**Background**

A university vision group measures small objects by shining a sheet of laser light on them and watching the stripe with a webcam. At present the camera and laser are propped up afresh for each experiment, so results do not repeat. The group needs a pole-mounted webcam rig with a line laser and a motorised turntable. It will build five a year for its own benches.

**Goals**

- Scan objects of up to 1 kg, about 100 mm across and 200 mm tall.
- Take a profile at least every half degree, and finish a full turn in under 30 s.
- Let camera and laser each move through 300 mm of height and swing to any bearing round the pole. One hand key should lock every joint of the stand.
- Let one hand action stop both the turntable and the laser.

**Constraints**

- Camera: the group's USB webcams, 640 x 480 at 30 frames a second. Each is a 57 mm ball on a soft three-legged foot with no screw thread. The ball tilts 8 degrees either way.
- Laser: 650 nm, 1 mW line modules, 12 mm in diameter and 50 mm long, on 5 V.
- Supply: 12 V from a bench unit, 7 W. The webcam is fed by its USB lead. Commands come over a nine-pin serial lead.
- The rig stands free on a level bench, with no bolts or clamps. It fits in 800 x 800 mm, not counting the leads to supply and computer.
- Total mass is under 8 kg.
- It is used in a dry room at 15 to 35 °C.
- The maker is a small machine and joinery workshop. It has no moulds or dies, and one fitter assembles each rig with hand tools.

## Design

**One pole, and how far apart to look**

The stripe only tells me a radius if the camera sees it from the side. With an angle A between the camera's view and the sheet of light, 1 mm of radius moves the stripe by sin A. At 30 degrees that is 0.5 mm, at 55 degrees 0.82 mm. A much wider angle hides the stripe behind any bulge, so I set about 55 degrees.

Camera and laser could each have a stand. A second base, boss and post would add 3.6 kg to a rig of about 7.4 kg and break the 8 kg limit. One post with two arms does the job. I also consider a common board under everything. At 640 x 690 x 18 mm in MDF it weighs 6 kg, which breaks the limit too. So stand, turntable and boards stand loose on the bench. The price is that a knock to any of them calls for a new calibration.

The camera sits 206 mm out on its arm and about 514 mm from the table's axis. The laser sits 311 mm out on the other arm, which puts its sheet through that axis from 418 mm away.

**Keeping the stand on its feet**

The post is a ground C45 bar, 15.95 mm in diameter and 450 mm long. Above the boss 415 mm is free. Two collars of 30 mm take 60 of that and leave 355 mm of travel for each, once the other is moved away.

The collars are plain S235 sleeves, bored 16 mm. Each has one M6 set screw whose brass tip spares the post. The boss and the laser's mounts also lock with M6 set screws, so a 3 mm key fits them all. Welding pulls a bore out of round, so each collar is bored under size and reamed after its arm is on.

The arms are 12 mm square tube with a 1.5 mm wall. The camera's arm weighs 0.15 kg; in solid bar it would weigh 0.35 kg, most of it out beyond the base. Somebody will lift the stand by the end of the laser's arm. That is 49 N at 334 mm from the collar, or 16 N m on a section modulus of 180 mm³. The stress is 91 MPa, against 235 MPa at yield.

The base is a steel plate, 165 mm square and 12 mm thick, of 2.5 kg. As set for a scan, the centre of gravity lies 21 mm towards the nearest edge and 83 mm up, so the stand tips at atan(61.5/83) = 37 degrees. The worst case has both collars at the top and both arms on one side. On a plate 152 mm square the centre would then lie 52 mm out and 170 mm up, and the stand would tip at atan(24/170) = 8 degrees. I want at least 10. A scan never uses that setting, but the arms can be put there, and a rule won't keep a falling steel stand off somebody's hand. The wider plate's extra 0.4 kg draws the centre in to 48 mm out and 157 mm up, so the stand tips at atan(34.5/157) = 12 degrees. The laser's lead and its coupler lie on the bench, clear of the plate.

**Holding a camera that has no thread**

The webcam's foot stands on a 102 mm square steel plate welded to the arm. A steel bar on two M5 studs presses its rear leg down, with wing nuts. The ball swivels for aim, but tilts only 8 degrees, so height is set at the collar.

The laser module lies in a bored aluminium clamp, against a shoulder. It is rolled until its line stands upright and then locked by a brass-tipped screw. The clamp sits on a milled aluminium bracket, whose 12.2 mm square hole slides on the arm. A cross screw near the arm's end keeps the bracket from coming off.

**Turning half a degree at a time**

Torque hardly matters here. The platter with 1 kg on it has an inertia of about 0.0045 kg m². A ramp of 300 deg/s² (5.2 rad/s²) needs 0.02 N m. What matters is fine, even steps.

A stepper driving the table directly would take a profile every quarter of a full step, and would carry some 400 times its rotor's inertia, even empty. A 6:1 gear pair cuts that to 11 times, or 15 with the object. One sixteenth of a 1.8 degree step is then 0.01875 degrees at the table, and 24 of them make 0.45 degrees: 800 profiles a turn.

The motor is a NEMA 17 of 0.45 N m, run at 0.7 A peak a coil. It holds 0.45 x 0.7 / (0.85 x 1.41) = 0.26 N m. After the gears I rate the table at 1.0 N m running and 1.4 N m peak.

The pinion is brass with 15 teeth, the wheel acetal with 90, both module 1. They have 0.2 mm of backlash. At 35 °C the wheel's radius grows by 45 x 15 x 0.00011 = 0.07 mm, which closes about 0.05 mm of it. At the table the backlash is 0.2/45 rad, or 0.25 degrees. That is over half a profile, so a scan turns one way only.

Two 608 bearings stand 40 mm apart in one turned housing. An object of 1 kg at the mat's edge tilts the spindle with 10 N x 107 mm, which puts 27 N on each bearing. A wave spring preloads them with 50 N/mm x 1.2 mm = 60 N.

An aluminium plate carries motor and housing, and its two pilots set the gear centres. It hangs under the lid of a box in 9 mm MDF, which the joinery side can rout and glue without tooling. The platter is a 220 mm acetal disc with a loose rubber mat.

**Wires that cannot go wrong**

The driver board takes 12 V through a fuse, the stop switch and a diode. Fuse, diode and the boards' chips aren't in the model yet. The 5 V regulator comes after the switch, so one push cuts both motor and laser. The regulator sheds (12 − 5) x 0.2 = 1.4 W into a 9 K/W heat sink, a rise of 13 K.

The boards' five kinds of JST plug differ in series or number of ways, so no lead fits another's socket. The motor's wires enter the box through a grommet and a clamp, with a loop of slack for lifting the lid. The USB lead's slack for the collar's travel lies coiled on the bench. Nothing on the turning table needs a wire.

**Building it and getting back in**

Boss and post go on the base, then the camera's collar, then the laser's. The drive plate goes over the spindle first, then spring, bearings and housing. Motor and lid follow, then wheel and platter. That whole unit drops into the box. Holes under the mat reach the lid's four screws, so it lifts out again in one piece. With platter and wheel off, holes in the lid reach the motor's screws.

At five a year the mechanical pieces are turned, milled, sawn, routed, hobbed or cut from sheet. Motor, bearings, connectors and screws are bought.

**Check against the brief**

- Object of 1 kg: met for load. Each bearing takes 27 N sideways and under 100 N endways, against a static rating of about 1,370 N. For 200 mm of height on the lit side of a 100 mm object, the camera must see 25 degrees and the laser must fan out 32. Both are to be tested with the group's own units. A narrower unit must stand farther off.
- Profile every half degree: met, 0.45 degrees.
- Turn under 30 s: met when turning steadily, 800/30 = 27 s. Halting at each profile, five a second, takes 160 s and misses, so a timed scan must turn steadily.
- Height of 300 mm: met, 355 mm each, with the other collar moved away.
- Any bearing: met with the other arm clear. At scan heights the laser's arm strikes the camera, so it must be raised first. Near the bottom of their travel the arms also meet the boards' wires, so the loose boards must be moved aside.
- One key for the stand's joints: met, 3 mm. The webcam's wing nuts go by hand.
- One action stops table and laser: met.
- 12 V, 7 W: to be tested, as the margin is thin. The motor takes 0.7² x 6.5 = 3.2 W and the 5 V rail 12 x 0.2 = 2.4 W, which leaves 1.4 W for the driver, the diode and the gears. If they need more, the coil current must drop.
- Bench area: met as set for a scan, about 640 x 690 mm. An arm swung straight away from the turntable takes the rig past 800 mm, so the loose turntable and boards must first be moved in, with the table's axis 300 mm from the post along each side of the square. Arm, gap and half the platter then take 350 + 300 + 110 = 760 mm.
- Standing free: met on a level bench. In its worst setting the stand tips at 12 degrees.
- Mass: to be weighed. The stand's 5.0 kg and 2.4 kg for the rest make about 7.4 kg, but part of that is estimated.
- 15 to 35 °C: met for the gears in the room's own warmth, with 0.15 mm of backlash left. What the motor's 3.2 W adds in the box, which has only small vents, must be worked out. MDF swells when wet, so the box must stay dry.
- Hand tools: met for screws, plugs and glue. The bearings sit up to 0.015 mm tight on the spindle, so their pressing force is still to be calculated.

Two more compromises remain. The table has no encoder, so a lost step goes unseen until a home mark is added to the platter. And a collar has 0.05 mm of play over 30 mm, which moves the camera by about 0.3 mm at 206 mm. Each time a collar is unlocked, the rig is calibrated again. The target for that has yet to be drawn and added.

design.py (build123d, millimetres) builds the pieces and their assembly, and ends with product, the parts list, where each made piece names the folder of its shop programs. Its other words: bodies: what moves as one, the first standing still; joins: how the copies of a body hold; joints: a tree, each at 0 in the pose drawn; after: joints that move first; holds_by: the pair that keeps a setting, or hand, or load; stops: copies that meet at the end of a range; couples: gears, screws, belts and cables; cables: drawn only; order: each copy with the way it comes from, and how far; show: about six seconds of the product at work; comes_out: pulls right out; carries: the load of its use; yearly: how many are made in a year; spec: the ratings, loads, sizes and flows of such a product; turn: leaves its place by turning; drives: what moves each axis; tools: tool points with their payload; tolerances: datums, sizes and fits that matter, by piece. Part 1 of 3:

FILE: design.py
"""Bench-top laser line scanner: a steel stand with a webcam and a line laser on two arms, a stepper turntable, and their two boards."""

import math

from build123d import *


# ---------------------------------------------------------------- fasteners
PITCH = {3: 0.5, 4: 0.7, 5: 0.8, 6: 1.0}
CLEARANCE = {3: 3.4, 4: 4.5, 5: 5.5, 6: 6.6}
SINK = 2.24  # ISO 10642 head diameter over thread diameter
LEAD_IN = 0.5
LOCK_THREAD = 6  # one 3 mm key sets every joint of the stand
GRIP = 0.04

# ---------------------------------------------------------------- stand
BASE_SIDE, BASE_THICK, BASE_CORNER = 165, 12, 1.5
BOSS_D, BOSS_HIGH = 50, 20
STEP_D, STEP_HIGH = 32, 11
SPIGOT_D, SPIGOT_HIGH, SPIGOT_PLAY = 25, 3, 0.1
BOSS_SCREW, BOSS_SCREW_LONG, BOSS_SCREW_R, BOSS_SCREW_ANGLES = 6, 20, 18.5, (30, 150, 270)
BOSS_TAP_DEEP, BOSS_DRILL_DEEP = 11, 15
BOSS_LOCKS = ((10, BOSS_D, 16), (BOSS_HIGH + STEP_HIGH / 2, STEP_D, 6))  # at the back: height, diameter there, screw length
POST_BORE, POST_PLAY = 16, 0.05
POST_D = POST_BORE - POST_PLAY
POST_LONG = 450
POST_CHAMFER = 1
COLLAR_D, COLLAR_HIGH, COLLAR_CHAMFER = 32, 30, 1
TIPPED_LONG, TIP_D, TIP_LONG = 8, 4, 1.5  # set screws with a captive brass tip, which spares post and laser
ARM_SIDE, ARM_REACH, ARM_CHAMFER = 12, 326, 0.8
ARM_WALL, ARM_CORNER = 1.5, 2  # tube, which keeps the stand's weight over its base
LASER_ARM_REACH, END_STOP, END_STOP_LONG, END_STOP_IN = 350, 3, 20, 6  # a cross screw keeps the bracket on its arm
END_STOP_AT = LASER_ARM_REACH - END_STOP_IN
BEAD_ROWS = ((-4.5, 19.5, 6), (0, 18.5, 5.5), (2.5, 15.5, 4), (4, 12.6, 2.3))  # the weld round an arm's root: reach beyond the collar, side, corner radius

# ---------------------------------------------------------------- camera mount
CAMERA_HIGH, CAMERA_SWING, CAMERA_OUT = 127, 183, 206
PLATE_SIDE, PLATE_THICK, PLATE_CORNER = 102, 5, 2
STUD, STUD_LONG, STUD_SPAN, STUD_BACK = 5, 30, 80, 25
BAR_LONG, BAR_WIDE, BAR_THICK, BAR_GAP = 100, 16, 6, 7.5
WING_ANGLES = (68, 56)

# ---------------------------------------------------------------- webcam, a bought unit
BALL_R, BALL_WALL, BALL_HIGH, SEAM = 28.5, 2, 58.5, 0.3
BALL_INNER_R = BALL_R - BALL_WALL
HUB_R, HUB_HIGH = 16, 20.5
LEG_ROWS = ((4, 15, 15), (14, 17, 14), (24, 18, 13), (32, 19, 15), (39, 20, 18), (44, 19.5, 18), (48, 17, 15))  # reach, half width, height
LEG_SECTION = ((0.7, 0), (1, 0.4), (0.25, 1))  # sole, flank and crown, as parts of half width and height
LEG_ROUND, REAR_LEG_SQUAT, LEG_SQUEEZE = 4, 0.85, 0.4
DISC_R, DISC_THICK, NECK_R, FLARE_R = 15.5, 3.5, 8, 10.5
STEM_R, STEM_HOLE_R, SLIPPER_R, TENON_R, TENON_DEEP = 3, 7.2, 11, 5, 8
FACE_Y, BEZEL_R, RING_R, BARREL_R, GLASS_R = 24.5, 14.5, 9.5, 6, 3.5
SENSOR_Y, SENSOR_BOARD, SENSOR_THICK, MICROPHONE_DROP = 6, 36, 1.2, 13
BUTTON_WIDE, BUTTON_LONG, BUTTON_PROUD = 26, 50, 0.7
SHADE_R, SHADE_THICK, SHADE_WIDE, SHADE_RISE, BADGE_D, EAR_DROP, PIVOT_D = 29.7, 2.5, 13.5, 16, 19, 9.5, 3
RELIEF_DROP, RELIEF_D, RELIEF_NECK, RELIEF_LONG, USB_D = 18, 10.5, 6, 7, 4.2
USB_COIL_AT, USB_COIL_R, USB_COIL_PITCH, USB_COIL_TURNS = (-480, -85), 75, 20, 2  # the lead's slack for the collar's whole travel lies coiled on the bench

# ---------------------------------------------------------------- laser head
LASER_HIGH, LASER_SWING = 202, 61
BRACKET_THICK, BEAM_HIGH, BEAM_TAIL = 25, 25, 22
BLOCK_FROM, BLOCK_LONG, BLOCK_DROP = 15, 40, 35.5
BLOCK_MIDDLE = BLOCK_FROM + BLOCK_LONG / 2
ARM_PLAY, BRACKET_LOCK_LONG = 0.2, 16
POCKET_WALL, POCKET_TOP, POCKET_CORNER = 3, -1.5, 6  # the block is hollowed from its far face
CLAMP_WIDE, CLAMP_HIGH, CLAMP_ROUND = 28, 25, 3
CLAMP_BORE, CLAMP_WINDOW = 12.2, 10  # takes a painted 12 mm module
CLAMP_SCREW, CLAMP_SCREW_LONG, CLAMP_GRID, CLAMP_SPOT_D, CLAMP_SPOT_DEEP = 3, 30, (18, 28), 6, 1
CLAMP_TAP_DEEP, CLAMP_DRILL_DEEP = 8, 11
LASER_D, LASER_LONG, LASER_TAIL, LASER_CAP = 12, 50, 12, 4
LASER_SEAT = LASER_LONG - LASER_TAIL

# ---------------------------------------------------------------- turntable
TABLE_AT, BOX_TURN = (-261, 500), 4
BRACKET_OUT = round(TABLE_AT[0] * math.cos(math.radians(LASER_SWING)) + TABLE_AT[1] * math.sin(math.radians(LASER_SWING)))  # puts the sheet of light through the table's axis
BOX_WIDE, BOX_HIGH = 180, 102
BOX_DEEP = 160
PANEL, REBATE, PANEL_PLAY = 9, 5, 0.2
LIP = PANEL - REBATE
SIDE_LONG = BOX_DEEP - 2 * LIP
DECK = (BOX_WIDE - 2 * LIP - 2 * PANEL_PLAY, SIDE_LONG - 2 * PANEL_PLAY)
LID_Z = BOX_HIGH - PANEL
PORT_D, PORT_HIGH = 12, 20
CLEAT, CLEAT_LONG = 20, BOX_WIDE - 2 * PANEL - 2
LID_SCREW, LID_SCREW_LONG, LID_SCREW_PILOT = 3, 25, 2
LID_SCREW_GRID = (110, BOX_DEEP - 2 * PANEL - CLEAT)
LID_SPINDLE_HOLE, LID_PINION_HOLE, LID_KEY_HOLE = 40, 22, 7
SPACER_D, SPACER_HIGH = 10, 5
DRIVE_SCREW, HANGER_LONG, HANGERS = 4, 20, ((-70, -29), (-70, 29), (26, -29), (26, 29))
DRIVE_FROM, DRIVE_TO, DRIVE_WIDE, DRIVE_THICK, DRIVE_CORNER = -79, 35, 74, 6, 5
DRIVE_Z = LID_Z - SPACER_HIGH - DRIVE_THICK
BEARING_BORE, BEARING_D, BEARING_WIDE, INNER_RING_D, BEARING_BALL = 8, 22, 7, 12.5, 4  # 608
BEARING_SPAN, BEARING_LIP_D = 40, 19
RING_GAP = BEARING_SPAN - BEARING_WIDE
HOUSING_D, HOUSING_FLOOR, HOUSING_SPIGOT, HOUSING_PLAY = 32, 3, 2, 0.05
HOUSING_HIGH = HOUSING_FLOOR + BEARING_SPAN + BEARING_WIDE
HOUSING_FLANGE_D, HOUSING_FLANGE, HOUSING_SCREW_R, HOUSING_SCREW_LONG = 52, 5, 21, 10
HOUSING_Z = DRIVE_Z + HOUSING_SPIGOT - HOUSING_HIGH
SHOULDER_Z = HOUSING_Z + HOUSING_HIGH
HOUSING_RECESS = HOUSING_SPIGOT + 0.5  # deeper than the spigot, so that only the flange seats
WAVE_D, WAVE_BORE, WAVE_STRIP, WAVES, WAVE_FITTED, WAVE_FREE = 21.8, 17, 0.3, 3, 1.6, 2.8  # 50 N a mm: 60 N on the bearings, 40 to 80 at the stack's limits
WAVE_SEAT_D, WAVE_SEAT_DEEP, NECK_HOLE = 22.2, HOUSING_SPIGOT + WAVE_FITTED, 16
INNER_SLEEVE_D, INNER_SLEEVE_BORE = 12, 8.1
SEAT_LONG, WAIST_D = 9, 7.9  # the journal is eased between its two seats
SEAT_FIT = [0, 0.007]  # the seats' limits: never under size, and up to the top of k5
JOURNAL_LONG = BEARING_SPAN + BEARING_WIDE - 0.3  # short of the lower ring's face, so that the end washer clamps
SPINDLE_D, SPINDLE_FLANGE_D, SPINDLE_FLANGE, PILOT_D, PILOT_HIGH, PILOT_PLAY = 12, 36, 6, 12, 10, 0.05
UNDERCUT_WIDE, UNDERCUT_DEEP = 1.3, 0.2  # lets the bearing's ring reach the shoulder
END_WASHER_D, END_WASHER_THICK, END_TAP_DEEP, END_DRILL_DEEP, CENTRE_D = 12, 2, 10, 14, 4.6
MOTOR_SIDE, MOTOR_LONG, MOTOR_GRID, MOTOR_PILOT_D, MOTOR_PILOT_HIGH, ROTOR_D = 42.3, 48, 31, 22, 2, 25  # NEMA 17
MOTOR_SHAFT_D, MOTOR_SHAFT_LONG, MOTOR_FLAT, MOTOR_FLAT_LONG, MOTOR_SCREW, MOTOR_SCREW_LONG = 5, 24, 2, 20, 3, 10
MODULE, WHEEL_TEETH, WHEEL_WIDE = 1, 90, 6
PINION_BACKLASH, WHEEL_BACKLASH = 0.05, 0.15  # off the teeth's thickness; the acetal wheel grows with warmth and damp
PINION_TEETH, PINION_WIDE, PINION_HUB_D, PINION_HUB, PINION_LOCK, PINION_LOCK_LONG = 15, 7.5, 13, 15, 3, 4
SHIFT = 0.3  # of the profile, plus on the pinion and minus on the wheel: no undercut, and the centres stay
RATIO = WHEEL_TEETH / PINION_TEETH  # 24 sixteenths of the motor's 1.8 degree step turn the table by one slice of 0.45
CENTRES = MODULE * (WHEEL_TEETH + PINION_TEETH) / 2
WHEEL_Z = BOX_HIGH + 1.5
PLATTER_D, PLATTER_THICK, PLATTER_CHAMFER = 220, 10, 1
PLATTER_Z = WHEEL_Z + WHEEL_WIDE
PINION_Z = PLATTER_Z - PINION_WIDE - PINION_HUB
PINION_BORE_DEEP = DRIVE_Z + MOTOR_SHAFT_LONG - PINION_Z  # blind: its floor stands on the shaft's end
PINION_LOCK_Z = LID_Z - SPACER_HIGH / 2 - PINION_Z  # a key reaches it between drive plate and lid
PLATTER_SCREW_R, PLATTER_SOCKET_DEEP = 13, 5
TRACK_WIDE, TRACK_DEEP = 22, 2  # a groove under the platter, clear of the pinion
ACCESS_D = 10  # holes under the mat, through which the lid's screws are turned
MAT_D, MAT_THICK, MAT_PLAY, MAT_RECESS = 213, 1.5, 1, 1
MAT_Z = PLATTER_Z + PLATTER_THICK - MAT_RECESS
TABLE_TOP = MAT_Z + MAT_THICK
MOTOR_SOCKET_Z = 4 - MOTOR_LONG
PH_WIDE, PH_LONG, PH_THICK, PH_PITCH, MOTOR_PINS = 13.8, 6.85, 4.5, 2, (1, 3, 4, 6)  # JST PHR-6
TIE_AT, TIE_SIDE, TIE_HIGH, TIE_BORE = -45, 19, 5, 3.2  # grips the motor's four wires
JAR_FLATS, JAR_CORNER, JAR_HEEL, JAR_SHOULDER, JAR_SLOPE, JAR_NECK_R, JAR_HIGH, JAR_WALL, JAR_TURN = 90, 18, 8, 166, 24, 39, 190, 1, -17
JAR_ROWS = ((0, JAR_FLATS, JAR_CORNER), (8, 89.5, 19.5), (15, 87.5, 24), (20, 84, 31), (JAR_SLOPE, 79, 39))  # the shoulder: rise, side, corner radius
JAR_LID_R, JAR_LID_Z, JAR_LID_HIGH = 42, 172, 21
JAR_PANEL_Z, JAR_PANEL_HIGH, JAR_PANEL_DEEP = 19, 120, 0.3  # the label's sunk band

# ---------------------------------------------------------------- boards; places count from the front left corner
BOARD_THICK = 1.6
CONTROLLER_SIZE, CONTROLLER_AT, CONTROLLER_TURN = (176, 108), (-336, 16), 1
FOOT_SIDE, FOOT_SOLE, FOOT_HIGH, FOOT_IN = 12.7, 9.5, 5, 7
SERIAL_Y, SERIAL_HIGH, SERIAL_PEGS_X, MODULAR_AT = 58, 6.25, 9.1, (12.5, 22)
BUZZER_AT, BUZZER_D, BUZZER_HIGH, BUZZER_PINS = (36, 20), 24, 9, 15
JST = {"XH": (2.5, 4.9, 5.75, 7, 10), "PH": (2, 3.9, 4.5, 6, 8)}  # pitch, length beyond the pins, width, height, height with the plug
CONNECTORS = {"Two-way": ("XH", 2), "Four-way": ("XH", 4), "Six-way": ("XH", 6), "Step": ("PH", 4), "Laser": ("PH", 2)}  # no lead fits the socket of another
CONTROLLER_SOCKETS = {"power": ("Two-way", 8, 86, 90), "steps": ("Step", 111, 42, 90), "status": ("Six-way", 150, 102, 0), "laser": ("Laser", 170, 20, 90)}  # connector, x, y, angle
RIBBON_WAYS, RIBBON_PITCH, RIBBON_FROM, RIBBON_TO = 8, 1.27, (114, 28), (146, 78)
PROBE_PIN = (171, 30)
DRIVER_SIZE, DRIVER_AT = (160, 100), (-385, 180)
PILLAR_D, PILLAR_HIGH, PILLAR_IN, BOARD_SCREW, BOARD_HOLE = 8, 16, 6, 3, 3.2
PILLARS = [(x, y) for x in (PILLAR_IN, DRIVER_SIZE[0] - PILLAR_IN) for y in (PILLAR_IN, DRIVER_SIZE[1] - PILLAR_IN)]
DRIVER_SOCKETS = {"power": ("Two-way", 140, 18, 90), "steps": ("Step", 99, 62, 90), "status": ("Six-way", 150, 38, 90), "motor": ("Four-way", 32, 88, 90)}
TABS = {"plus": (86, 5), "minus": (48, 5)}
TAB_WIDE, TAB_THICK, TAB_HIGH = 6.3, 0.8, 9  # DIN 46244 blade
TAB_LEGS, TAB_HOLE = 5, 1.4
EARTH_PINS = ((152, 66), (84, 93))
SINK_AT, SINK_SIZE, SINK_WEB, SINK_FINS, SINK_SCREW_Z = (65, 68), (20, 35, 41), 4, 5, 18
SINK_PINS, SINK_PIN_HOLE, SINK_SCREW_LONG = 20, 2.5, 5
STOP_AT, STOP_PINS = (45, 88), 5
HOOD_ROWS, HOOD_SEAM, HOOD_SCREW_AT = ((-7, 33, 15), (-30, 33, 15), (-46, 16, 11), (-56, 9, 8)), 0.5, (-41, -8.5, 0)  # rows: x, width, height
SMALL_HEAD_D, SMALL_HEAD_HIGH = 4.4, 1.8
CLIP_JAW, CLIP_BOOT, CLIP_LEANS = 18, 32, {"plus": 35, "minus": -60}
CLIP_SCREW_AT = (0, -4, CLIP_JAW + CLIP_BOOT - 6)
STRIP_WAYS, STRIP_PITCH, STRIP_DEEP, STRIP_AT, STRIP_LEAN = 7, 10, 18, (-385, 260, 56), 33

UP = (Align.CENTER, Align.CENTER, Align.MIN)
DOWN = (Align.CENTER, Align.CENTER, Align.MAX)
CORNER = (Align.MIN, Align.MIN, Align.MIN)


# ================================================================ sketches and patterns
def half_section(points):
    """The (radius, height) outline of a round piece."""
    with BuildSketch(Plane.XZ) as section:
        Polygon(*points, align=None)
    return section.sketch


def ring_outline(outside, bore, high, edge=0.3):
    r, b = outside / 2, bore / 2
    return [(b + edge, 0), (r - edge, 0), (r, edge), (r, high - edge), (r - edge, high), (b + edge, high), (b, high - edge), (b, edge)]


def around(radius, angles):
    return [(radius * math.cos(math.radians(a)), radius * math.sin(math.radians(a))) for a in angles]


def grid(wide, deep, x=0, y=0):
    return [(x + i * wide / 2, y + j * deep / 2) for i in (-1, 1) for j in (-1, 1)]


def gear_outline(teeth, shift, backlash):
    """Involute teeth of 20 degrees, the first on +X."""
    pitch_r = MODULE * teeth / 2
    base_r, root_r, tip_r = pitch_r * math.cos(math.radians(20)), pitch_r + (shift - 1.25) * MODULE, pitch_r + (shift + 1) * MODULE
    start_r = max(base_r, root_r)
    involute = lambda r: math.tan(math.acos(base_r / r)) - math.acos(base_r / r)
    thick = (math.pi / 2 + 2 * shift * math.tan(math.radians(20))) * MODULE - backlash
    half_angle = lambda r: math.degrees(thick / (2 * pitch_r) + involute(pitch_r) - involute(max(r, base_r)))
    flank = lambda r, middle, side: around(r, [middle + side * half_angle(r)])[0]
    with BuildLine() as tooth:
        for side in (-1, 1):
            ThreePointArc(*(flank(r, 0, side) for r in (start_r, (start_r + tip_r) / 2, tip_r)))
            if start_r > root_r:
                Line(flank(root_r, 0, side), flank(start_r, 0, side))
        RadiusArc(flank(tip_r, 0, -1), flank(tip_r, 0, 1), -tip_r)
        RadiusArc(flank(root_r, 0, 1), flank(root_r, 360 / teeth, -1), -root_r)
    return Face(Wire([edge.rotate(Axis.Z, 360 * k / teeth) for k in range(teeth) for edge in tooth.edges()]))


BOSS_SCREWS = around(BOSS_SCREW_R, BOSS_SCREW_ANGLES)
STUDS = [(side * STUD_SPAN / 2, -STUD_BACK) for side in (-1, 1)]
HOUSING_SCREWS = around(HOUSING_SCREW_R, (45, 135, 225, 315))
PLATTER_SCREWS = around(PLATTER_SCREW_R, (0, 120, 240))
MOTOR_SCREWS = grid(MOTOR_GRID, MOTOR_GRID, -CENTRES)
LID_SCREWS = grid(*LID_SCREW_GRID)


# ================================================================ stand
def make_base_plate():
    with BuildPart() as plate:
        with BuildSketch():
            RectangleRounded(BASE_SIDE, BASE_SIDE, BASE_CORNER)
        extrude(amount=BASE_THICK)
        chamfer(plate.edges().group_by(Axis.Z)[-1], LEAD_IN)
        with Locations((0, 0, BASE_THICK)):
            Hole(SPIGOT_D / 2, SPIGOT_HIGH + 0.5)
        chamfer(plate.edges().filter_by(GeomType.CIRCLE).sort_by(Axis.Z)[-1], LEAD_IN)
        with Locations(Plane.XY.reverse()), Locations(*[(x, -y) for x, y in BOSS_SCREWS]):
            CounterSinkHole(CLEARANCE[BOSS_SCREW] / 2, SINK * BOSS_SCREW / 2, counter_sink_angle=90)
    return plate.part


def boss_outline():
    bore, spigot, foot, step, top, c = POST_BORE / 2, (SPIGOT_D - SPIGOT_PLAY) / 2, BOSS_D / 2, STEP_D / 2, BOSS_HIGH + STEP_HIGH, LEAD_IN
    return [(bore, -SPIGOT_HIGH), (spigot - c, -SPIGOT_HIGH), (spigot, c - SPIGOT_HIGH), (spigot, 0), (foot, 0), (foot, BOSS_HIGH - COLLAR_CHAMFER),
            (foot - COLLAR_CHAMFER, BOSS_HIGH), (step, BOSS_HIGH), (step, top - COLLAR_CHAMFER), (step - COLLAR_CHAMFER, top), (bore + c, top), (bore, top - c)]


def make_boss():
    with BuildPart() as boss:
        revolve(half_section(boss_outline()), Axis.Z)
        with Locations(*BOSS_SCREWS):
            Cylinder(BOSS_SCREW / 2, BOSS_TAP_DEEP, align=UP, mode=Mode.SUBTRACT)
            Cylinder((BOSS_SCREW - PITCH[BOSS_SCREW]) / 2, BOSS_DRILL_DEEP, align=UP, mode=Mode.SUBTRACT)
        with Locations(*[Location((0, 0, high), (-90, 0, 0)) for high, _, _ in BOSS_LOCKS]):
            Cylinder(LOCK_THREAD / 2, BOSS_D, align=UP, mode=Mode.SUBTRACT)
    return boss.part


def make_post():
    with BuildPart() as post:
        Cylinder(POST_D / 2, POST_LONG, align=UP)
        chamfer(post.edges().filter_by(GeomType.CIRCLE), POST_CHAMFER)
    return post.part


def make_collar():
    """The arm is welded on at +X; the set screw lies opposite."""
    with BuildPart() as collar:
        Cylinder(COLLAR_D / 2, COLLAR_HIGH)
        chamfer(collar.edges().filter_by(GeomType.CIRCLE), COLLAR_CHAMFER)
        Hole(POST_BORE / 2)
        chamfer(collar.edges().filter_by(GeomType.CIRCLE).group_by(SortBy.RADIUS)[0], LEAD_IN)
        Cylinder(LOCK_THREAD / 2, COLLAR_D, rotation=(0, -90, 0), align=UP, mode=Mode.SUBTRACT)
    return collar.part


ARM_ROOT = math.sqrt((COLLAR_D / 2) ** 2 - (ARM_SIDE / 2) ** 2)


def arm_tube(reach):
    """Square tube, coped to the collar; the origin lies on the post's axis."""
    with BuildPart() as arm:
        with BuildSketch(Plane.YZ.offset(ARM_ROOT)):
            Rectangle(ARM_SIDE, ARM_SIDE)
        extrude(amount=reach - ARM_ROOT)
        chamfer(arm.edges().group_by(Axis.X)[-1], ARM_CHAMFER)
        with BuildSketch(Plane.YZ):
            RectangleRounded(ARM_SIDE, ARM_SIDE, ARM_CORNER)
            RectangleRounded(ARM_SIDE - 2 * ARM_WALL, ARM_SIDE - 2 * ARM_WALL, ARM_CORNER - ARM_WALL, mode=Mode.SUBTRACT)
        extrude(amount=reach, mode=Mode.INTERSECT)
        Hole(COLLAR_D / 2)
    return arm.part


def make_arm():
    return arm_tube(ARM_REACH)


def make_laser_arm():
    tube = arm_tube(LASER_ARM_REACH)
    with BuildPart() as arm:
        add(tube)
        with Locations((END_STOP_AT, 0)):
            Hole(CLEARANCE[END_STOP] / 2)
    return arm.part


def make_weld_bead():
    """The filler that the weld leaves round an arm's root; its ripples are left off"""
    with BuildPart() as bead:
        for reach, side, corner in BEAD_ROWS:
            with BuildSketch(Plane.YZ.offset(COLLAR_D / 2 + reach)):
                RectangleRounded(side, side, corner)
        loft()
        with BuildSketch(Plane.YZ):
            RectangleRounded(ARM_SIDE, ARM_SIDE, ARM_CORNER)
        extrude(amount=COLLAR_D, mode=Mode.SUBTRACT)
        Hole(COLLAR_D / 2)
    return bead.part


def make_camera_plate():
    with BuildPart() as plate:
        with BuildSketch():
            RectangleRounded(PLATE_SIDE, PLATE_SIDE, PLATE_CORNER)
            with Locations(*STUDS):
                Circle(STUD / 2, mode=Mode.SUBTRACT)
        extrude(amount=PLATE_THICK)
    return plate.part


def make_clamp_bar():
    with BuildPart() as bar:
        with BuildSketch():
            Rectangle(BAR_LONG, BAR_WIDE)
            with GridLocations(STUD_SPAN, 0, 2, 1):
                Circle(CLEARANCE[STUD] / 2, mode=Mode.SUBTRACT)
        extrude(amount=BAR_THICK)
    return bar.part


# ================================================================ laser head; X runs along the arm, Y along the beam of light
BRACKET_OUTLINE = [(-BEAM_TAIL, -BEAM_HIGH / 2), (BLOCK_FROM, -BEAM_HIGH / 2), (BLOCK_FROM, -BLOCK_DROP),
                   (BLOCK_FROM + BLOCK_LONG, -BLOCK_DROP), (BLOCK_FROM + BLOCK_LONG, BEAM_HIGH / 2), (-BEAM_TAIL, BEAM_HIGH / 2)]
POCKET_SIZE = (BLOCK_LONG - 2 * POCKET_WALL, POCKET_TOP + BLOCK_DROP - POCKET_WALL)
POCKET_AT, POCKET_DEEP = (BLOCK_MIDDLE, POCKET_TOP - POCKET_SIZE[1] / 2), BRACKET_THICK - POCKET_WALL


def make_laser_bracket():
    with BuildPart() as bracket:
        with BuildSketch(Plane.YZ):
            Polygon(*BRACKET_OUTLINE, align=None)
            Rectangle(ARM_SIDE + ARM_PLAY, ARM_SIDE + ARM_PLAY, mode=Mode.SUBTRACT)
        extrude(amount=BRACKET_THICK / 2, both=True)
        with BuildSketch(Plane.YZ.offset(BRACKET_THICK / 2)), Locations(POCKET_AT):
            RectangleRounded(*POCKET_SIZE, POCKET_CORNER)
        extrude(amount=-POCKET_DEEP, mode=Mode.SUBTRACT)
        with Locations(*[(x, y, BEAM_HIGH / 2) for x, y in grid(*CLAMP_GRID, y=BLOCK_MIDDLE)]):
            Hole(CLAMP_SCREW / 2, CLAMP_TAP_DEEP)
            Hole((CLAMP_SCREW - PITCH[CLAMP_SCREW]) / 2, CLAMP_DRILL_DEEP)
        Cylinder(LOCK_THREAD / 2, BEAM_TAIL, rotation=(90, 0, 0), align=UP, mode=Mode.SUBTRACT)
    return bracket.part


def make_laser_clamp():
    """Four screws hold it on the bracket; the laser stops on a shoulder, and a brass-tipped set screw locks it."""
    with BuildPart() as clamp:
        with BuildSketch(Plane.XZ):
            RectangleRounded(CLAMP_WIDE, CLAMP_HIGH, CLAMP_ROUND)
            Circle(CLAMP_WINDOW / 2, mode=Mode.SUBTRACT)
        extrude(amount=BLOCK_LONG / 2, both=True)
        with Locations(Plane.XZ.offset(BLOCK_LONG / 2)):
            CounterSinkHole(CLAMP_BORE / 2, CLAMP_BORE / 2 + LEAD_IN, LASER_SEAT, counter_sink_angle=90)
        with Locations(*[(x, y, CLAMP_HIGH / 2) for x, y in grid(*CLAMP_GRID)]):
            CounterBoreHole(CLEARANCE[CLAMP_SCREW] / 2, CLAMP_SPOT_D / 2, CLAMP_SPOT_DEEP)
        Cylinder(LOCK_THREAD / 2, CLAMP_WIDE, rotation=(0, 90, 0), align=UP, mode=Mode.SUBTRACT)
    return clamp.part


def make_line_laser():
    with BuildPart() as laser:
        Cylinder(LASER_D / 2, LASER_LONG, align=UP)
        chamfer(laser.edges().filter_by(GeomType.CIRCLE), LEAD_IN)
        with Locations((0, 0, LASER_LONG)):
            Hole(4, 3)  # the line lens lies in this recess
        with Locations((0, 0, LASER_CAP)):
            Torus(LASER_D / 2, 0.4, mode=Mode.SUBTRACT)  # the tail cap's seam
    return laser.part


def make_laser_lens():
    with BuildPart() as lens:
        Cylinder(4, 1.5, align=UP)
    return lens.part


# ================================================================ box
def make_box_front():
    """Front and back, lying on the outer face; a rebate all round takes sides, lid and floor."""
    with BuildPart() as panel:
        Box(BOX_WIDE, BOX_HIGH, LIP, align=UP)
        Box(BOX_WIDE - 2 * PANEL, BOX_HIGH - 2 * PANEL, PANEL, align=UP)
    return panel.part


def make_box_side():
    """The port takes the motor's lead on the left, and is a vent on the right."""
    with BuildPart() as panel:
        Box(SIDE_LONG, BOX_HIGH, LIP, align=UP)
        Box(SIDE_LONG, BOX_HIGH - 2 * PANEL, PANEL, align=UP)
        with Locations((0, PORT_HIGH - BOX_HIGH / 2)):
            Hole(PORT_D / 2)
    return panel.part


def make_box_floor():
    with BuildPart() as panel:
        Box(*DECK, PANEL, align=UP)
    return panel.part


def make_box_lid():
    with BuildPart() as panel:
        Box(*DECK, PANEL, align=UP)
        Hole(LID_SPINDLE_HOLE / 2)
        with Locations((-CENTRES, 0)):
            Hole(LID_PINION_HOLE / 2)
        with Locations(*MOTOR_SCREWS):
            Hole(LID_KEY_HOLE / 2)
        with Locations(*[(x, y, PANEL) for x, y in HANGERS]):
            CounterSinkHole(CLEARANCE[DRIVE_SCREW] / 2, SINK * DRIVE_SCREW / 2, counter_sink_angle=90)
        with Locations(*[(x, y, PANEL) for x, y in LID_SCREWS]):
            CounterSinkHole(CLEARANCE[LID_SCREW] / 2, LID_SCREW, counter_sink_angle=90)
    return panel.part


def make_cleat():
    with BuildPart() as cleat:
        Box(CLEAT_LONG, CLEAT, CLEAT, align=DOWN)
        with GridLocations(LID_SCREW_GRID[0], 0, 2, 1):
            Hole(LID_SCREW_PILOT / 2)
    return cleat.part


# ================================================================ turntable drive
def make_drive_plate():
    """Motor and bearing housing are piloted in its underside, which sets the gears' centres."""
    with BuildPart() as plate:
        with BuildSketch():
            with Locations(((DRIVE_FROM + DRIVE_TO) / 2, 0)):
                RectangleRounded(DRIVE_TO - DRIVE_FROM, DRIVE_WIDE, DRIVE_CORNER)
        extrude(amount=DRIVE_THICK)
        Hole(NECK_HOLE / 2)
        Cylinder(HOUSING_D / 2, HOUSING_RECESS, align=UP, mode=Mode.SUBTRACT)
        Cylinder(WAVE_SEAT_D / 2, WAVE_SEAT_DEEP, align=UP, mode=Mode.SUBTRACT)
        with Locations((-CENTRES, 0)):
            Hole(MOTOR_PILOT_D / 2)  # NEMA 17 pilot
        chamfer([e for e in plate.faces().sort_by(Axis.Z)[0].edges().filter_by(GeomType.CIRCLE) if e.radius > DRIVE_CORNER + 1], LEAD_IN)
        with Locations(*MOTOR_SCREWS):
            Hole(CLEARANCE[MOTOR_SCREW] / 2)
        with Locations(*HOUSING_SCREWS, *HANGERS):
            Hole(DRIVE_SCREW / 2)
    return plate.part


def make_spacer():
    with BuildPart() as spacer:
        revolve(half_section(ring_outline(SPACER_D, CLEARANCE[DRIVE_SCREW], SPACER_HIGH)), Axis.Z)
    return spacer.part


HOUSING_FLANGE_TOP = HOUSING_HIGH - HOUSING_SPIGOT


def housing_outline():
    lip, seat, body, spigot, flange, c = BEARING_LIP_D / 2, BEARING_D / 2, HOUSING_D / 2, (HOUSING_D - HOUSING_PLAY) / 2, HOUSING_FLANGE_D / 2, LEAD_IN
    low, high = HOUSING_FLANGE_TOP - HOUSING_FLANGE, HOUSING_FLANGE_TOP
    return [(lip, 0), (body - c, 0), (body, c), (body, low), (flange - c, low), (flange, low + c), (flange, high - c), (flange - c, high), (spigot, high),
            (spigot, HOUSING_HIGH - c), (spigot - c, HOUSING_HIGH), (seat + c, HOUSING_HIGH), (seat, HOUSING_HIGH - c), (seat, HOUSING_FLOOR), (lip, HOUSING_FLOOR)]


def make_bearing_housing():
    """One 22 H7 bore takes both 608 bearings: the lower stands on its lip, and the wave spring presses on the upper."""
    with BuildPart() as housing:
        revolve(half_section(housing_outline()), Axis.Z)
        with Locations(*HOUSING_SCREWS):
            Hole(CLEARANCE[DRIVE_SCREW] / 2)
    return housing.part


def make_wave_spring():
    """As fitted; its waves are drawn in straight flanks"""
    rise, facets = WAVE_FITTED - WAVE_STRIP, 8 * WAVES
    with BuildPart() as spring:
        for half in (0, facets // 2):
            for k in range(half, half + facets // 2 + 1):
                with BuildSketch(Plane.XZ.rotated((0, 0, 360 * k / facets))), Locations((WAVE_BORE / 2, rise * math.sin(math.pi * WAVES * k / facets) ** 2)):
                    Rectangle((WAVE_D - WAVE_BORE) / 2, WAVE_STRIP, align=(Align.MIN, Align.MIN))
            loft(ruled=True)
    return spring.part


def make_inner_sleeve():
    with BuildPart() as sleeve:
        revolve(half_section(ring_outline(INNER_SLEEVE_D, INNER_SLEEVE_BORE, RING_GAP)), Axis.Z)
    return sleeve.part


def make_end_washer():
    with BuildPart() as washer:
        revolve(half_section(ring_outline(END_WASHER_D, CLEARANCE[DRIVE_SCREW], END_WASHER_THICK)), Axis.Z)
    return washer.part


SPINDLE_FLANGE_TOP = WHEEL_Z - SHOULDER_Z


def spindle_outline():
    """Heights count from the shoulder that stands on the upper bearing."""
    journal, neck, flange, pilot, c = BEARING_BORE / 2, SPINDLE_D / 2, SPINDLE_FLANGE_D / 2, (PILOT_D - PILOT_PLAY) / 2, LEAD_IN
    low, high, top = SPINDLE_FLANGE_TOP - SPINDLE_FLANGE, SPINDLE_FLANGE_TOP, SPINDLE_FLANGE_TOP + PILOT_HIGH
    return [(0, -JOURNAL_LONG), (journal - c, -JOURNAL_LONG), (journal, c - JOURNAL_LONG), (journal, 0), (neck, 0), (neck, low), (flange - c, low), (flange, low + c),
            (flange, high - c), (flange - c, high), (pilot, high), (pilot, top - c), (pilot - c, top), (0, top)]


def make_spindle():
    """The journal's two seats are ground to 8 k5 for the 608 bearings."""
    root, neck, waist = BEARING_BORE / 2 - UNDERCUT_DEEP, SPINDLE_D / 2, WAIST_D / 2
    with BuildPart() as spindle:
        revolve(half_section(spindle_outline()), Axis.Z)
        revolve(half_section([(root, -UNDERCUT_WIDE), (neck, -UNDERCUT_WIDE), (neck, 0), (root, 0)]), Axis.Z, mode=Mode.SUBTRACT)
        revolve(half_section([(waist, SEAT_LONG - JOURNAL_LONG), (neck, SEAT_LONG - JOURNAL_LONG), (neck, -SEAT_LONG), (waist, -SEAT_LONG)]), Axis.Z, mode=Mode.SUBTRACT)
        with Locations(*PLATTER_SCREWS):
            Hole(DRIVE_SCREW / 2)
        with Locations((0, 0, -JOURNAL_LONG)):
            Cylinder(DRIVE_SCREW / 2, END_TAP_DEEP, align=UP, mode=Mode.SUBTRACT)
            Cylinder((DRIVE_SCREW - PITCH[DRIVE_SCREW]) / 2, END_DRILL_DEEP, align=UP, mode=Mode.SUBTRACT)
            Cone(CENTRE_D / 2, 0, CENTRE_D / 2 / math.tan(math.radians(30)), align=UP, mode=Mode.SUBTRACT)  # takes the tailstock's centre
    return spindle.part


def make_gear_wheel():
    with BuildPart() as wheel:
        extrude(gear_outline(WHEEL_TEETH, -SHIFT, WHEEL_BACKLASH), amount=WHEEL_WIDE, dir=(0, 0, 1))
        revolve(half_section([(0, 0), (PILOT_D / 2 + LEAD_IN, 0), (PILOT_D / 2, LEAD_IN), (PILOT_D / 2, WHEEL_WIDE), (0, WHEEL_WIDE)]), Axis.Z, mode=Mode.SUBTRACT)
        with Locations(*PLATTER_SCREWS):
            Hole(CLEARANCE[DRIVE_SCREW] / 2)
    return wheel.part


def make_pinion():
    """It is pushed home on the shaft's end, and its set screw bears on the flat; it passes the drive plate's pilot with the motor."""
    bore, hub = MOTOR_SHAFT_D / 2, PINION_HUB_D / 2
    with BuildPart() as pinion:
        revolve(half_section([(0, 0), (hub - LEAD_IN, 0), (hub, LEAD_IN), (hub, PINION_HUB), (0, PINION_HUB)]), Axis.Z)
        extrude(Pos(0, 0, PINION_HUB) * gear_outline(PINION_TEETH, SHIFT, PINION_BACKLASH), amount=PINION_WIDE, dir=(0, 0, 1))
        with Locations(Plane.XY.reverse()):
            CounterSinkHole(bore, bore + LEAD_IN, PINION_BORE_DEEP, counter_sink_angle=90)
        with Locations((0, 0, PINION_LOCK_Z)):
            Cylinder(PINION_LOCK / 2, PINION_HUB_D, rotation=(0, 90, 0), align=UP, mode=Mode.SUBTRACT)
    return pinion.part


def make_platter():
    with BuildPart() as platter:
        Cylinder(PLATTER_D / 2, PLATTER_THICK, align=UP)
        chamfer(platter.edges().filter_by(GeomType.CIRCLE), PLATTER_CHAMFER)
        Cylinder(PILOT_D / 2, PLATTER_SOCKET_DEEP, align=UP, mode=Mode.SUBTRACT)
        chamfer(platter.edges().filter_by(GeomType.CIRCLE).group_by(SortBy.RADIUS)[0].sort_by(Axis.Z)[0], LEAD_IN)
        with BuildSketch():
            Circle(CENTRES + TRACK_WIDE / 2)
            Circle(CENTRES - TRACK_WIDE / 2, mode=Mode.SUBTRACT)
        extrude(amount=TRACK_DEEP, mode=Mode.SUBTRACT)
        with Locations((0, 0, PLATTER_THICK)):
            Hole((MAT_D + MAT_PLAY) / 2, MAT_RECESS)
        with Locations(*LID_SCREWS):
            Hole(ACCESS_D / 2)
        with Locations(*[(x, y, PLATTER_THICK - MAT_RECESS) for x, y in PLATTER_SCREWS]):
            CounterSinkHole(CLEARANCE[DRIVE_SCREW] / 2, SINK * DRIVE_SCREW / 2, counter_sink_angle=90)
    return platter.part


def make_mat():
    """Matt black rubber, which grips the object; it lies in the platter's recess and lifts out."""
    with BuildPart() as mat:
        Cylinder(MAT_D / 2, MAT_THICK, align=UP)
    return mat.part


def make_motor_stator():
    """The mounting face lies at z = 0; the keyed socket looks to -Y."""
    with BuildPart() as motor:
        for start, long, corner in ((0, 9, 4), (9, MOTOR_LONG - 18, 6), (MOTOR_LONG - 9, 9, 4)):  # front cap, laminations, rear cap
            with BuildSketch(Plane.XY.offset(-start)) as section:
                Rectangle(MOTOR_SIDE, MOTOR_SIDE)
                chamfer(section.vertices(), corner)
            extrude(amount=-long)
        Cylinder(MOTOR_PILOT_D / 2, MOTOR_PILOT_HIGH, align=UP)
        with Locations((0, 0, -MOTOR_LONG / 2)):
            Cylinder(ROTOR_D / 2 + 0.2, MOTOR_LONG - 20, mode=Mode.SUBTRACT)
        Hole(MOTOR_SHAFT_D / 2)
        with GridLocations(MOTOR_GRID, MOTOR_GRID, 2, 2):
            Cylinder(MOTOR_SCREW / 2, 5, align=DOWN, mode=Mode.SUBTRACT)
        with Locations((0, -MOTOR_SIDE / 2 - 3, MOTOR_SOCKET_Z)):
            Box(PH_WIDE + 2.2, 6, PH_THICK + 2)
            Box(PH_WIDE, 6, PH_THICK, mode=Mode.SUBTRACT)
    return motor.part


def make_motor_rotor():
    with BuildPart() as rotor:
        with Locations((0, 0, MOTOR_SHAFT_LONG)):
            Cylinder(MOTOR_SHAFT_D / 2, MOTOR_SHAFT_LONG + MOTOR_LONG - 1, align=DOWN)
            chamfer(rotor.edges().sort_by(Axis.Z)[-1], LEAD_IN)
        with Locations((MOTOR_FLAT, 0, MOTOR_SHAFT_LONG)):
            Box(MOTOR_SHAFT_D, MOTOR_SHAFT_D, MOTOR_FLAT_LONG, align=(Align.MIN, Align.CENTER, Align.MAX), mode=Mode.SUBTRACT)
        with Locations((0, 0, -MOTOR_LONG / 2)):
            Cylinder(ROTOR_D / 2, MOTOR_LONG - 20.1)
    return rotor.part


def make_motor_plug():
    with BuildPart() as plug:
        Box(PH_WIDE + GRIP, PH_LONG, PH_THICK + GRIP, align=(Align.CENTER, Align.MAX, Align.CENTER))
    return plug.part


def make_cable_clamp():
    with BuildPart() as clamp:
        Box(TIE_SIDE, TIE_SIDE, 1.5, align=UP)
        fillet(clamp.edges().filter_by(Axis.Z), 2)
        Box(6, TIE_BORE + 3, TIE_HIGH + TIE_BORE, align=UP)
        with Locations((0, 0, TIE_HIGH)):
            Cylinder(TIE_BORE / 2, TIE_SIDE, rotation=(0, 90, 0), mode=Mode.SUBTRACT)
    return clamp.part


def make_grommet():
    r, rim = PORT_D / 2, PORT_D / 2 + 2
    with BuildPart() as grommet:
        revolve(half_section([(4, -1.5), (rim, -1.5), (rim, 0), (r, 0), (r, PANEL), (r + 0.5, PANEL), (r - 0.5, PANEL + 2), (4, PANEL + 2)]), Axis.Z)
    return grommet.part


def jar_body(inset):
    with BuildPart() as body:
        with BuildSketch(Plane.XY.offset(inset)):
            RectangleRounded(JAR_FLATS - 2 * inset, JAR_FLATS - 2 * inset, JAR_CORNER - inset)
        extrude(amount=JAR_SHOULDER - JAR_SLOPE - inset)
        fillet(body.edges().group_by(Axis.Z)[0], JAR_HEEL - inset)
        for rise, side, corner in JAR_ROWS:
            with BuildSketch(Plane.XY.offset(JAR_SHOULDER - JAR_SLOPE + rise)):
                RectangleRounded(side - 2 * inset, side - 2 * inset, corner - inset)
        loft()
        with Locations((0, 0, JAR_HIGH + inset)):
            Cylinder(JAR_NECK_R - inset, JAR_HIGH - JAR_SHOULDER + JAR_SLOPE, align=DOWN)
    return body.part


def make_jar():
    """The test object: a square jar with round corners and shoulders."""
    outside, room = jar_body(0), jar_body(JAR_WALL)
    with BuildPart() as jar:
        add(outside)
        with Locations((0, 0, JAR_LID_Z)):
            Cylinder(JAR_LID_R - 0.5, 3, align=DOWN)
        with BuildSketch(Plane.XY.offset(JAR_PANEL_Z)):
            Rectangle(2 * JAR_FLATS, 2 * JAR_FLATS)
            RectangleRounded(JAR_FLATS - 2 * JAR_PANEL_DEEP, JAR_FLATS - 2 * JAR_PANEL_DEEP, JAR_CORNER - JAR_PANEL_DEEP, mode=Mode.SUBTRACT)
        extrude(amount=JAR_PANEL_HIGH, mode=Mode.SUBTRACT)
        add(room, mode=Mode.SUBTRACT)
    return jar.part


def make_jar_lid():
    """A cap and its tamper band, with a gap between them that two bridges cross."""
    with BuildPart() as lid:
        Cylinder(JAR_LID_R, JAR_LID_HIGH, align=UP)
        fillet(lid.edges().sort_by(Axis.Z)[-1], 2.5)
        Cylinder(JAR_NECK_R, JAR_HIGH - JAR_LID_Z, align=UP, mode=Mode.SUBTRACT)
        with BuildSketch(Plane.XY.offset(11)):
            Circle(JAR_LID_R + 1)
            Rectangle(20, 3 * JAR_LID_R, rotation=10 - JAR_TURN, mode=Mode.SUBTRACT)
        extrude(amount=3.5, mode=Mode.SUBTRACT)
    return lid.part


# ================================================================ webcam; the lens looks along +Y, the ball's pieces lie round its centre
def make_webcam_foot():
    """Three rubber legs with arched toes; the clamp bar presses the rear one flat."""
    with BuildPart() as foot:
        for angle, squat in ((-90, REAR_LEG_SQUAT), (30, 1), (150, 1)):
            across = Plane.YZ.rotated((0, 0, angle))
            for reach, half, high in LEG_ROWS:
                with BuildSketch(across.offset(reach)) as section:
                    side = [(x * half, z * high * squat) for x, z in LEG_SECTION]
                    Polygon(*side, *[(-x, z) for x, z in reversed(side)], align=None)
                    fillet(section.vertices().sort_by(Axis.Y)[2:], LEG_ROUND)
            loft()
            with BuildSketch(across.offset(LEG_ROWS[-1][0])):
                Ellipse(10, 10.5 * squat)
            extrude(amount=-2, mode=Mode.SUBTRACT)
        revolve(half_section([(0, 0), (HUB_R - 2.5, 0), (HUB_R - 2.5, 12), (HUB_R, HUB_HIGH - 2), (HUB_R, HUB_HIGH), (0, HUB_HIGH)]), Axis.Z)
        with Locations((0, -STUD_BACK, BAR_GAP + LEG_SQUEEZE)):
            Box(BAR_LONG, BAR_WIDE + 1, HUB_HIGH, align=UP, mode=Mode.SUBTRACT)
        with Locations((0, 0, HUB_HIGH)):
            Hole(TENON_R - GRIP / 2, TENON_DEEP)
    return foot.part


def make_webcam_neck():
    """The ball slides between the neck's cup and a slipper inside it."""
    low = lambda sphere, r: (r, -math.sqrt(sphere ** 2 - r ** 2))
    seat = HUB_HIGH - BALL_HIGH
    top, slipper = seat + DISC_THICK, BALL_INNER_R - 2
    with BuildPart() as neck:
        with BuildSketch(Plane.XZ) as section:
            with BuildLine():
                Polyline((0, -slipper), (0, seat - TENON_DEEP), (TENON_R, seat - TENON_DEEP), (TENON_R, seat), (DISC_R, seat), (DISC_R, top), (NECK_R, top), (NECK_R, top + 4))
                TangentArc((NECK_R, top + 4), low(BALL_R, FLARE_R), tangent=(0, 1))
                RadiusArc(low(BALL_R, FLARE_R), low(BALL_R, STEM_R), BALL_R)
                Line(low(BALL_R, STEM_R), low(BALL_INNER_R, STEM_R))
                RadiusArc(low(BALL_INNER_R, SLIPPER_R), low(BALL_INNER_R, STEM_R), BALL_INNER_R)
                Line(low(BALL_INNER_R, SLIPPER_R), low(slipper, SLIPPER_R - 1))
                RadiusArc(low(slipper, SLIPPER_R - 1), (0, -slipper), slipper)
            make_face()
            fillet(section.vertices().sort_by_distance((DISC_R, top, 0))[0], 2)
        revolve(axis=Axis.Z)
    return neck.part


def make_webcam_shell(side):
    with BuildPart() as ribs:
        with Locations(*[(side * (SENSOR_BOARD / 2 + 4), SENSOR_Y + SENSOR_THICK / 2, z) for z in (-8, 8)]):
            Box(12, 6, 1.5)
        with Locations(*[(side * 9, SENSOR_Y + SENSOR_THICK / 2, z * (SENSOR_BOARD / 2 + 4)) for z in (-1, 1)]):
            Box(1.5, 6, 12)
        Sphere(BALL_R - 1, mode=Mode.INTERSECT)
        with Locations((0, SENSOR_Y + SENSOR_THICK / 2)):
            Box(SENSOR_BOARD, SENSOR_THICK, SENSOR_BOARD, mode=Mode.SUBTRACT)
    with BuildPart() as shell:
        Sphere(BALL_R)
        Sphere(BALL_INNER_R, mode=Mode.SUBTRACT)
        split(bisect_by=Plane.XZ.offset(-FACE_Y))
        add(ribs.part)
        Cylinder(STEM_HOLE_R, 2 * BALL_R, align=DOWN, mode=Mode.SUBTRACT)
        Cylinder(PIVOT_D / 2, 2 * BALL_R, align=UP, mode=Mode.SUBTRACT)  # for the button's stem
        Cylinder(PIVOT_D / 2, 3 * BALL_R, rotation=(0, 90, 0), mode=Mode.SUBTRACT)
        Cylinder(RELIEF_NECK / 2, 2 * BALL_R, rotation=(90 + RELIEF_DROP, 0, 0), align=UP, mode=Mode.SUBTRACT)
        Cylinder(1, 2 * BALL_R, rotation=(-130, 0, 0), align=UP, mode=Mode.SUBTRACT)  # for the microphone
        split(bisect_by=Plane.YZ.offset(side * SEAM / 2), keep=Keep.TOP if side > 0 else Keep.BOTTOM)
    return shell.part


def make_webcam_button():
    with BuildPart() as button:
        with BuildSketch():
            Ellipse(BUTTON_WIDE / 2, BUTTON_LONG / 2)
        extrude(amount=2 * BALL_R)
        Sphere(BALL_R + BUTTON_PROUD, rotation=(0, 90, 0), mode=Mode.INTERSECT)
        Sphere(BALL_R, rotation=(0, 90, 0), mode=Mode.SUBTRACT)
        split(bisect_by=Plane.XZ.offset(-FACE_Y + 3))
        with Locations((0, 0, BALL_R + BUTTON_PROUD / 2)):
            Cylinder(PIVOT_D / 2, 9, align=DOWN)
    return button.part


def make_webcam_shade():
    """A hoop with a round badge that covers the lens when it is flipped to the front."""
    outer = SHADE_R + SHADE_THICK
    with BuildPart() as badge:
        Cylinder(BADGE_D / 2, 2 * outer, rotation=(90, 0, 0), align=UP)
        Sphere(outer + 0.6, mode=Mode.INTERSECT)
    with BuildPart() as shade:
        Sphere(outer)
        Box(3 * outer, 2 * outer, SHADE_WIDE, align=(Align.CENTER, Align.MAX, Align.CENTER), mode=Mode.INTERSECT)
        add(badge.part)
        Sphere(SHADE_R, mode=Mode.SUBTRACT)
        for side in (-1, 1):
            with BuildSketch(Plane.YZ.offset(side * (SHADE_R - 0.5))):
                with Locations((0, -EAR_DROP / 2)):
                    SlotCenterToCenter(EAR_DROP, SHADE_WIDE - 0.5, rotation=90)
            extrude(amount=side * (SHADE_THICK + 0.6))
            with BuildSketch(Plane.YZ.offset(side * SHADE_R)):
                Circle(PIVOT_D / 2)
            extrude(amount=-side * 4)
    return shade.part


def make_webcam_bezel():
    """The two shells close on its waist."""
    mouth = math.sqrt(BALL_INNER_R ** 2 - FACE_Y ** 2)
    with BuildPart() as bezel:
        revolve(half_section([(BARREL_R, FACE_Y - 2), (mouth + 3.5, FACE_Y - 2), (mouth, FACE_Y), (BEZEL_R, FACE_Y), (BEZEL_R - 1, FACE_Y + 0.8), (BARREL_R, FACE_Y + 0.8)]), Axis.Z)
    return bezel.part


def make_webcam_lens():
    """The barrel with its ribbed focusing ring."""
    with BuildPart() as lens:
        revolve(half_section([(GLASS_R, 13), (BARREL_R, 13), (BARREL_R, FACE_Y + 1), (RING_R, FACE_Y + 1), (RING_R, FACE_Y + 3), (GLASS_R + 2, FACE_Y + 3), (GLASS_R, FACE_Y + 1.5)]), Axis.Z)
        with PolarLocations(RING_R, 18):
            Hole(0.5)
    return lens.part


def make_webcam_glass():
    with BuildPart() as glass:
        with Locations((0, 0, 14)):
            Cylinder(GLASS_R + GRIP / 2, FACE_Y - 13, align=UP)
    return glass.part


def make_webcam_lens_holder():
    with BuildPart() as holder:
        with Locations((0, 0, SENSOR_Y + SENSOR_THICK)):
            Box(16, 16, 4, align=UP)
            Cylinder(BARREL_R + 1, 12, align=UP)
            Hole(BARREL_R)
    return holder.part


def make_webcam_board():
    """Sensor in front; USB processor, memory and the lead's socket behind."""
    with BuildPart() as board:
        with BuildSketch(Plane.XY.offset(SENSOR_Y)) as outline:
            Rectangle(SENSOR_BOARD, SENSOR_BOARD)
            chamfer(outline.vertices(), 6)
        extrude(amount=SENSOR_THICK)
        with Locations((0, 0, SENSOR_Y + SENSOR_THICK)):
            Box(7, 7, 1.5, align=UP)
        for x, y, size in ((0, -4, (12, 12, 1.4)), (11, -4, (4, 5, 1.5)), (0, 10, (10, 4, 4))):
            with Locations((x, y, SENSOR_Y)):
                Box(*size, align=DOWN)
    return board.part


def make_webcam_microphone():
    with BuildPart() as microphone:
        Cylinder(3, 4, align=UP)
    return microphone.part


def make_webcam_strain_relief():
    r, neck, bore = RELIEF_D / 2, RELIEF_NECK / 2, USB_D / 2
    with BuildPart() as relief:
        revolve(half_section([(bore, BALL_R - 4), (r - 1, BALL_R - 4), (r - 1, BALL_R - 2.4), (neck, BALL_R - 2.4), (neck, BALL_R - 0.1), (r, BALL_R - 0.4), (r, BALL_R + 0.8),
                              (neck + 0.3, BALL_R + 1.4), (neck - 0.3, BALL_R + RELIEF_LONG), (bore, BALL_R + RELIEF_LONG)]), Axis.Z)
    return relief.part

# ================================================================ boards and what plugs into them
def make_controller_board():
    with BuildPart() as board:
        Box(*CONTROLLER_SIZE, BOARD_THICK, align=CORNER)
        for (x, y), span in (((SERIAL_PEGS_X, SERIAL_Y), 25), ((MODULAR_AT[0] - 4.45, MODULAR_AT[1]), 10.16)):  # the two sockets' pegs
            with Locations((x, y)), GridLocations(0, span, 1, 2):
                Hole(BOARD_HOLE / 2)
    return board.part


def make_driver_board():
    with BuildPart() as board:
        Box(*DRIVER_SIZE, BOARD_THICK, align=CORNER)
        with Locations(*PILLARS):
            Hole(BOARD_HOLE / 2)
        with Locations(SINK_AT), GridLocations(0, SINK_PINS, 1, 2):
            Hole(SINK_PIN_HOLE / 2)
        with Locations(*TABS.values()), GridLocations(TAB_LEGS, 0, 2, 1):
            Hole(TAB_HOLE / 2)
    return board.part


def make_buzzer():
    with BuildPart() as buzzer:
        Cylinder(BUZZER_D / 2, BUZZER_HIGH, align=UP)
        fillet(buzzer.edges().sort_by(Axis.Z)[-1], 0.8)
        with Locations((0, 0, BUZZER_HIGH)):
            Hole(1.5, 3)
    return buzzer.part


def make_pillar():
    with BuildPart() as pillar:
        revolve(half_section(ring_outline(PILLAR_D, BOARD_SCREW, PILLAR_HIGH)), Axis.Z)
    return pillar.part


def connector_sizes(kind):
    """Length, width, height, and height with the plug."""
    series, ways = CONNECTORS[kind]
    pitch, ends, *others = JST[series]
    return pitch * (ways - 1) + ends, *others


def make_socket(kind):
    """JST header; the slot in its wall keys the plug."""
    long, wide, high, _ = connector_sizes(kind)
    with BuildPart() as socket:
        Box(long, wide, high, align=UP)
        with Locations((0, 0, 2)):
            Box(long - 1.6, wide - 1.6, high, align=UP, mode=Mode.SUBTRACT)
            Box(1.5, wide, high, align=(Align.CENTER, Align.MAX, Align.MIN), mode=Mode.SUBTRACT)
    return socket.part


def make_plug(kind):
    long, wide, _, high = connector_sizes(kind)
    with BuildPart() as plug:
        with Locations((0, 0, 2)):
            Box(long - 1.6 + GRIP, wide - 1.6 + GRIP, high - 2, align=UP)
            Box(1.2, wide / 2, high - 2, align=(Align.CENTER, Align.MAX, Align.MIN))
    return plug.part


def d_shell(wide, high):
    """The outline of a nine-pin D-sub shell (IEC 60807-3), across X."""
    with BuildSketch(Plane.YZ) as outline:
        Trapezoid(wide + 1, high, 80, rotation=180)
        fillet(outline.vertices(), 2.4)
    return outline.sketch


def make_serial_socket():
    """The origin lies on the contacts' axis, over the board's edge."""
    with BuildPart() as socket:
        Box(12.5, 30.8, 2 * SERIAL_HIGH, align=(Align.MIN, Align.CENTER, Align.CENTER))
        extrude(d_shell(16.3, 7.9), amount=6, dir=(-1, 0, 0))
    return socket.part


def make_serial_shell():
    with BuildPart() as shell:
        extrude(d_shell(17.7, 9.3), amount=6, dir=(-1, 0, 0))
        with Locations((-6, 0)):
            Box(1, 30.8, 2 * SERIAL_HIGH, align=(Align.MAX, Align.CENTER, Align.CENTER))
        with Locations((0, -12.5), (0, 12.5)):
            Cylinder(2.3, 6, rotation=(0, -90, 0), align=UP)
        extrude(d_shell(16.3 - GRIP, 7.9 - GRIP), amount=6, dir=(-1, 0, 0), mode=Mode.SUBTRACT)
    return shell.part


def make_serial_hood():
    """Two halves with a seam between them; the cable clamp's screw lies in one flank."""
    with BuildPart() as hood:
        for x, wide, high in HOOD_ROWS:
            with BuildSketch(Plane.YZ.offset(x)):
                RectangleRounded(wide, high, 2)
        loft(ruled=True)
        flank = [(x, wide / 2 - HOOD_SEAM) for x, wide, _ in HOOD_ROWS]
        with BuildSketch():
            Rectangle(120, 40)
            Polygon(*[(x, -y) for x, y in reversed(flank)], *flank, align=None, mode=Mode.SUBTRACT)
        extrude(amount=HOOD_SEAM / 2, both=True, mode=Mode.SUBTRACT)
        with Locations(HOOD_SCREW_AT):
            Cylinder(SMALL_HEAD_D / 2 + 0.3, 10, rotation=(90, 0, 0), align=UP, mode=Mode.SUBTRACT)
    return hood.part


def make_small_screw_head():
    """The slotted pan head of a bought plug's or clip's own screw, looking to -Y; its shank is left out"""
    with BuildPart() as head:
        Cylinder(SMALL_HEAD_D / 2, SMALL_HEAD_HIGH, rotation=(90, 0, 0), align=UP)
        fillet(head.edges().sort_by(Axis.Y)[0], 0.8)
        with Locations((0, -SMALL_HEAD_HIGH)):
            Box(SMALL_HEAD_D + 1, 1.4, 0.6, mode=Mode.SUBTRACT)
    return head.part


def make_heat_sink():
    wide, long, high = SINK_SIZE
    with BuildPart() as sink:
        with BuildSketch():
            Rectangle(SINK_WEB, 18)
            with GridLocations(0, SINK_PINS, 1, 2):
                Rectangle(wide, 2)
            with GridLocations((wide - 1.6) / (SINK_FINS - 1), long / 2 + 10, SINK_FINS, 2):
                Rectangle(1.6, long / 2 - 10)
        extrude(amount=high)
        with GridLocations(0, SINK_PINS, 1, 2):
            Cylinder((SINK_PIN_HOLE - 0.2) / 2, BOARD_THICK + 2, align=DOWN)
        with Locations((0, 0, SINK_SCREW_Z)):
            Cylinder(BOARD_SCREW / 2, wide, rotation=(0, 90, 0), mode=Mode.SUBTRACT)
    return sink.part


TO220_TAB, TO220_LEGS = 1.3, 3.2


def make_regulator():
    """TO-220, its back on x = 0."""
    back = (Align.MIN, Align.CENTER, Align.MIN)
    with BuildPart() as regulator:
        with Locations((0, 0, SINK_SCREW_Z - 12.5)):
            Box(TO220_TAB, 10, 15.3, align=back)
            Box(4.5, 10, 9, align=back)
        with Locations((TO220_LEGS, 0)), GridLocations(0, 2.54, 1, 3):
            Box(0.5, 0.9, SINK_SCREW_Z - 12, align=UP)
            Cone(1, 0.3, 1, align=UP)  # solder fillets
        with Locations((0, 0, SINK_SCREW_Z)):
            Cylinder(1.8, 10, rotation=(0, 90, 0), mode=Mode.SUBTRACT)
    return regulator.part


def make_stop_switch():
    with BuildPart() as switch:
        Box(9.5, 9, 13, align=UP)
        Cylinder(2, 18, align=UP)
        with Locations((0, 0, 17)):
            Box(8, 8, 14, align=UP)
        fillet(switch.edges().group_by(Axis.Z)[-1], 0.8)
    return switch.part


def make_supply_tab():
    with BuildPart() as tab:
        Box(TAB_WIDE, TAB_THICK, TAB_HIGH, align=UP)
        chamfer(tab.edges().filter_by(Axis.Y).group_by(Axis.Z)[-1], 1)
        with GridLocations(TAB_LEGS, 0, 2, 1):
            Cylinder((TAB_HOLE - 0.1) / 2, BOARD_THICK + 1.2, align=DOWN)
            Cone(TAB_HOLE, TAB_THICK / 2, 1.2, align=UP)  # solder fillets
    return tab.part


def make_clip_jaws():
    """A crocodile clip with its nose at the origin, open by a tab's thickness."""
    with BuildPart() as jaws:
        for z, wide, thick in ((0, 4, 3.5), (CLIP_JAW, 8, 8)):
            with BuildSketch(Plane.XY.offset(z)):
                RectangleRounded(wide, thick, 1)
        loft()
        Box(10, TAB_THICK, CLIP_JAW - 5, align=UP, mode=Mode.SUBTRACT)
    return jaws.part
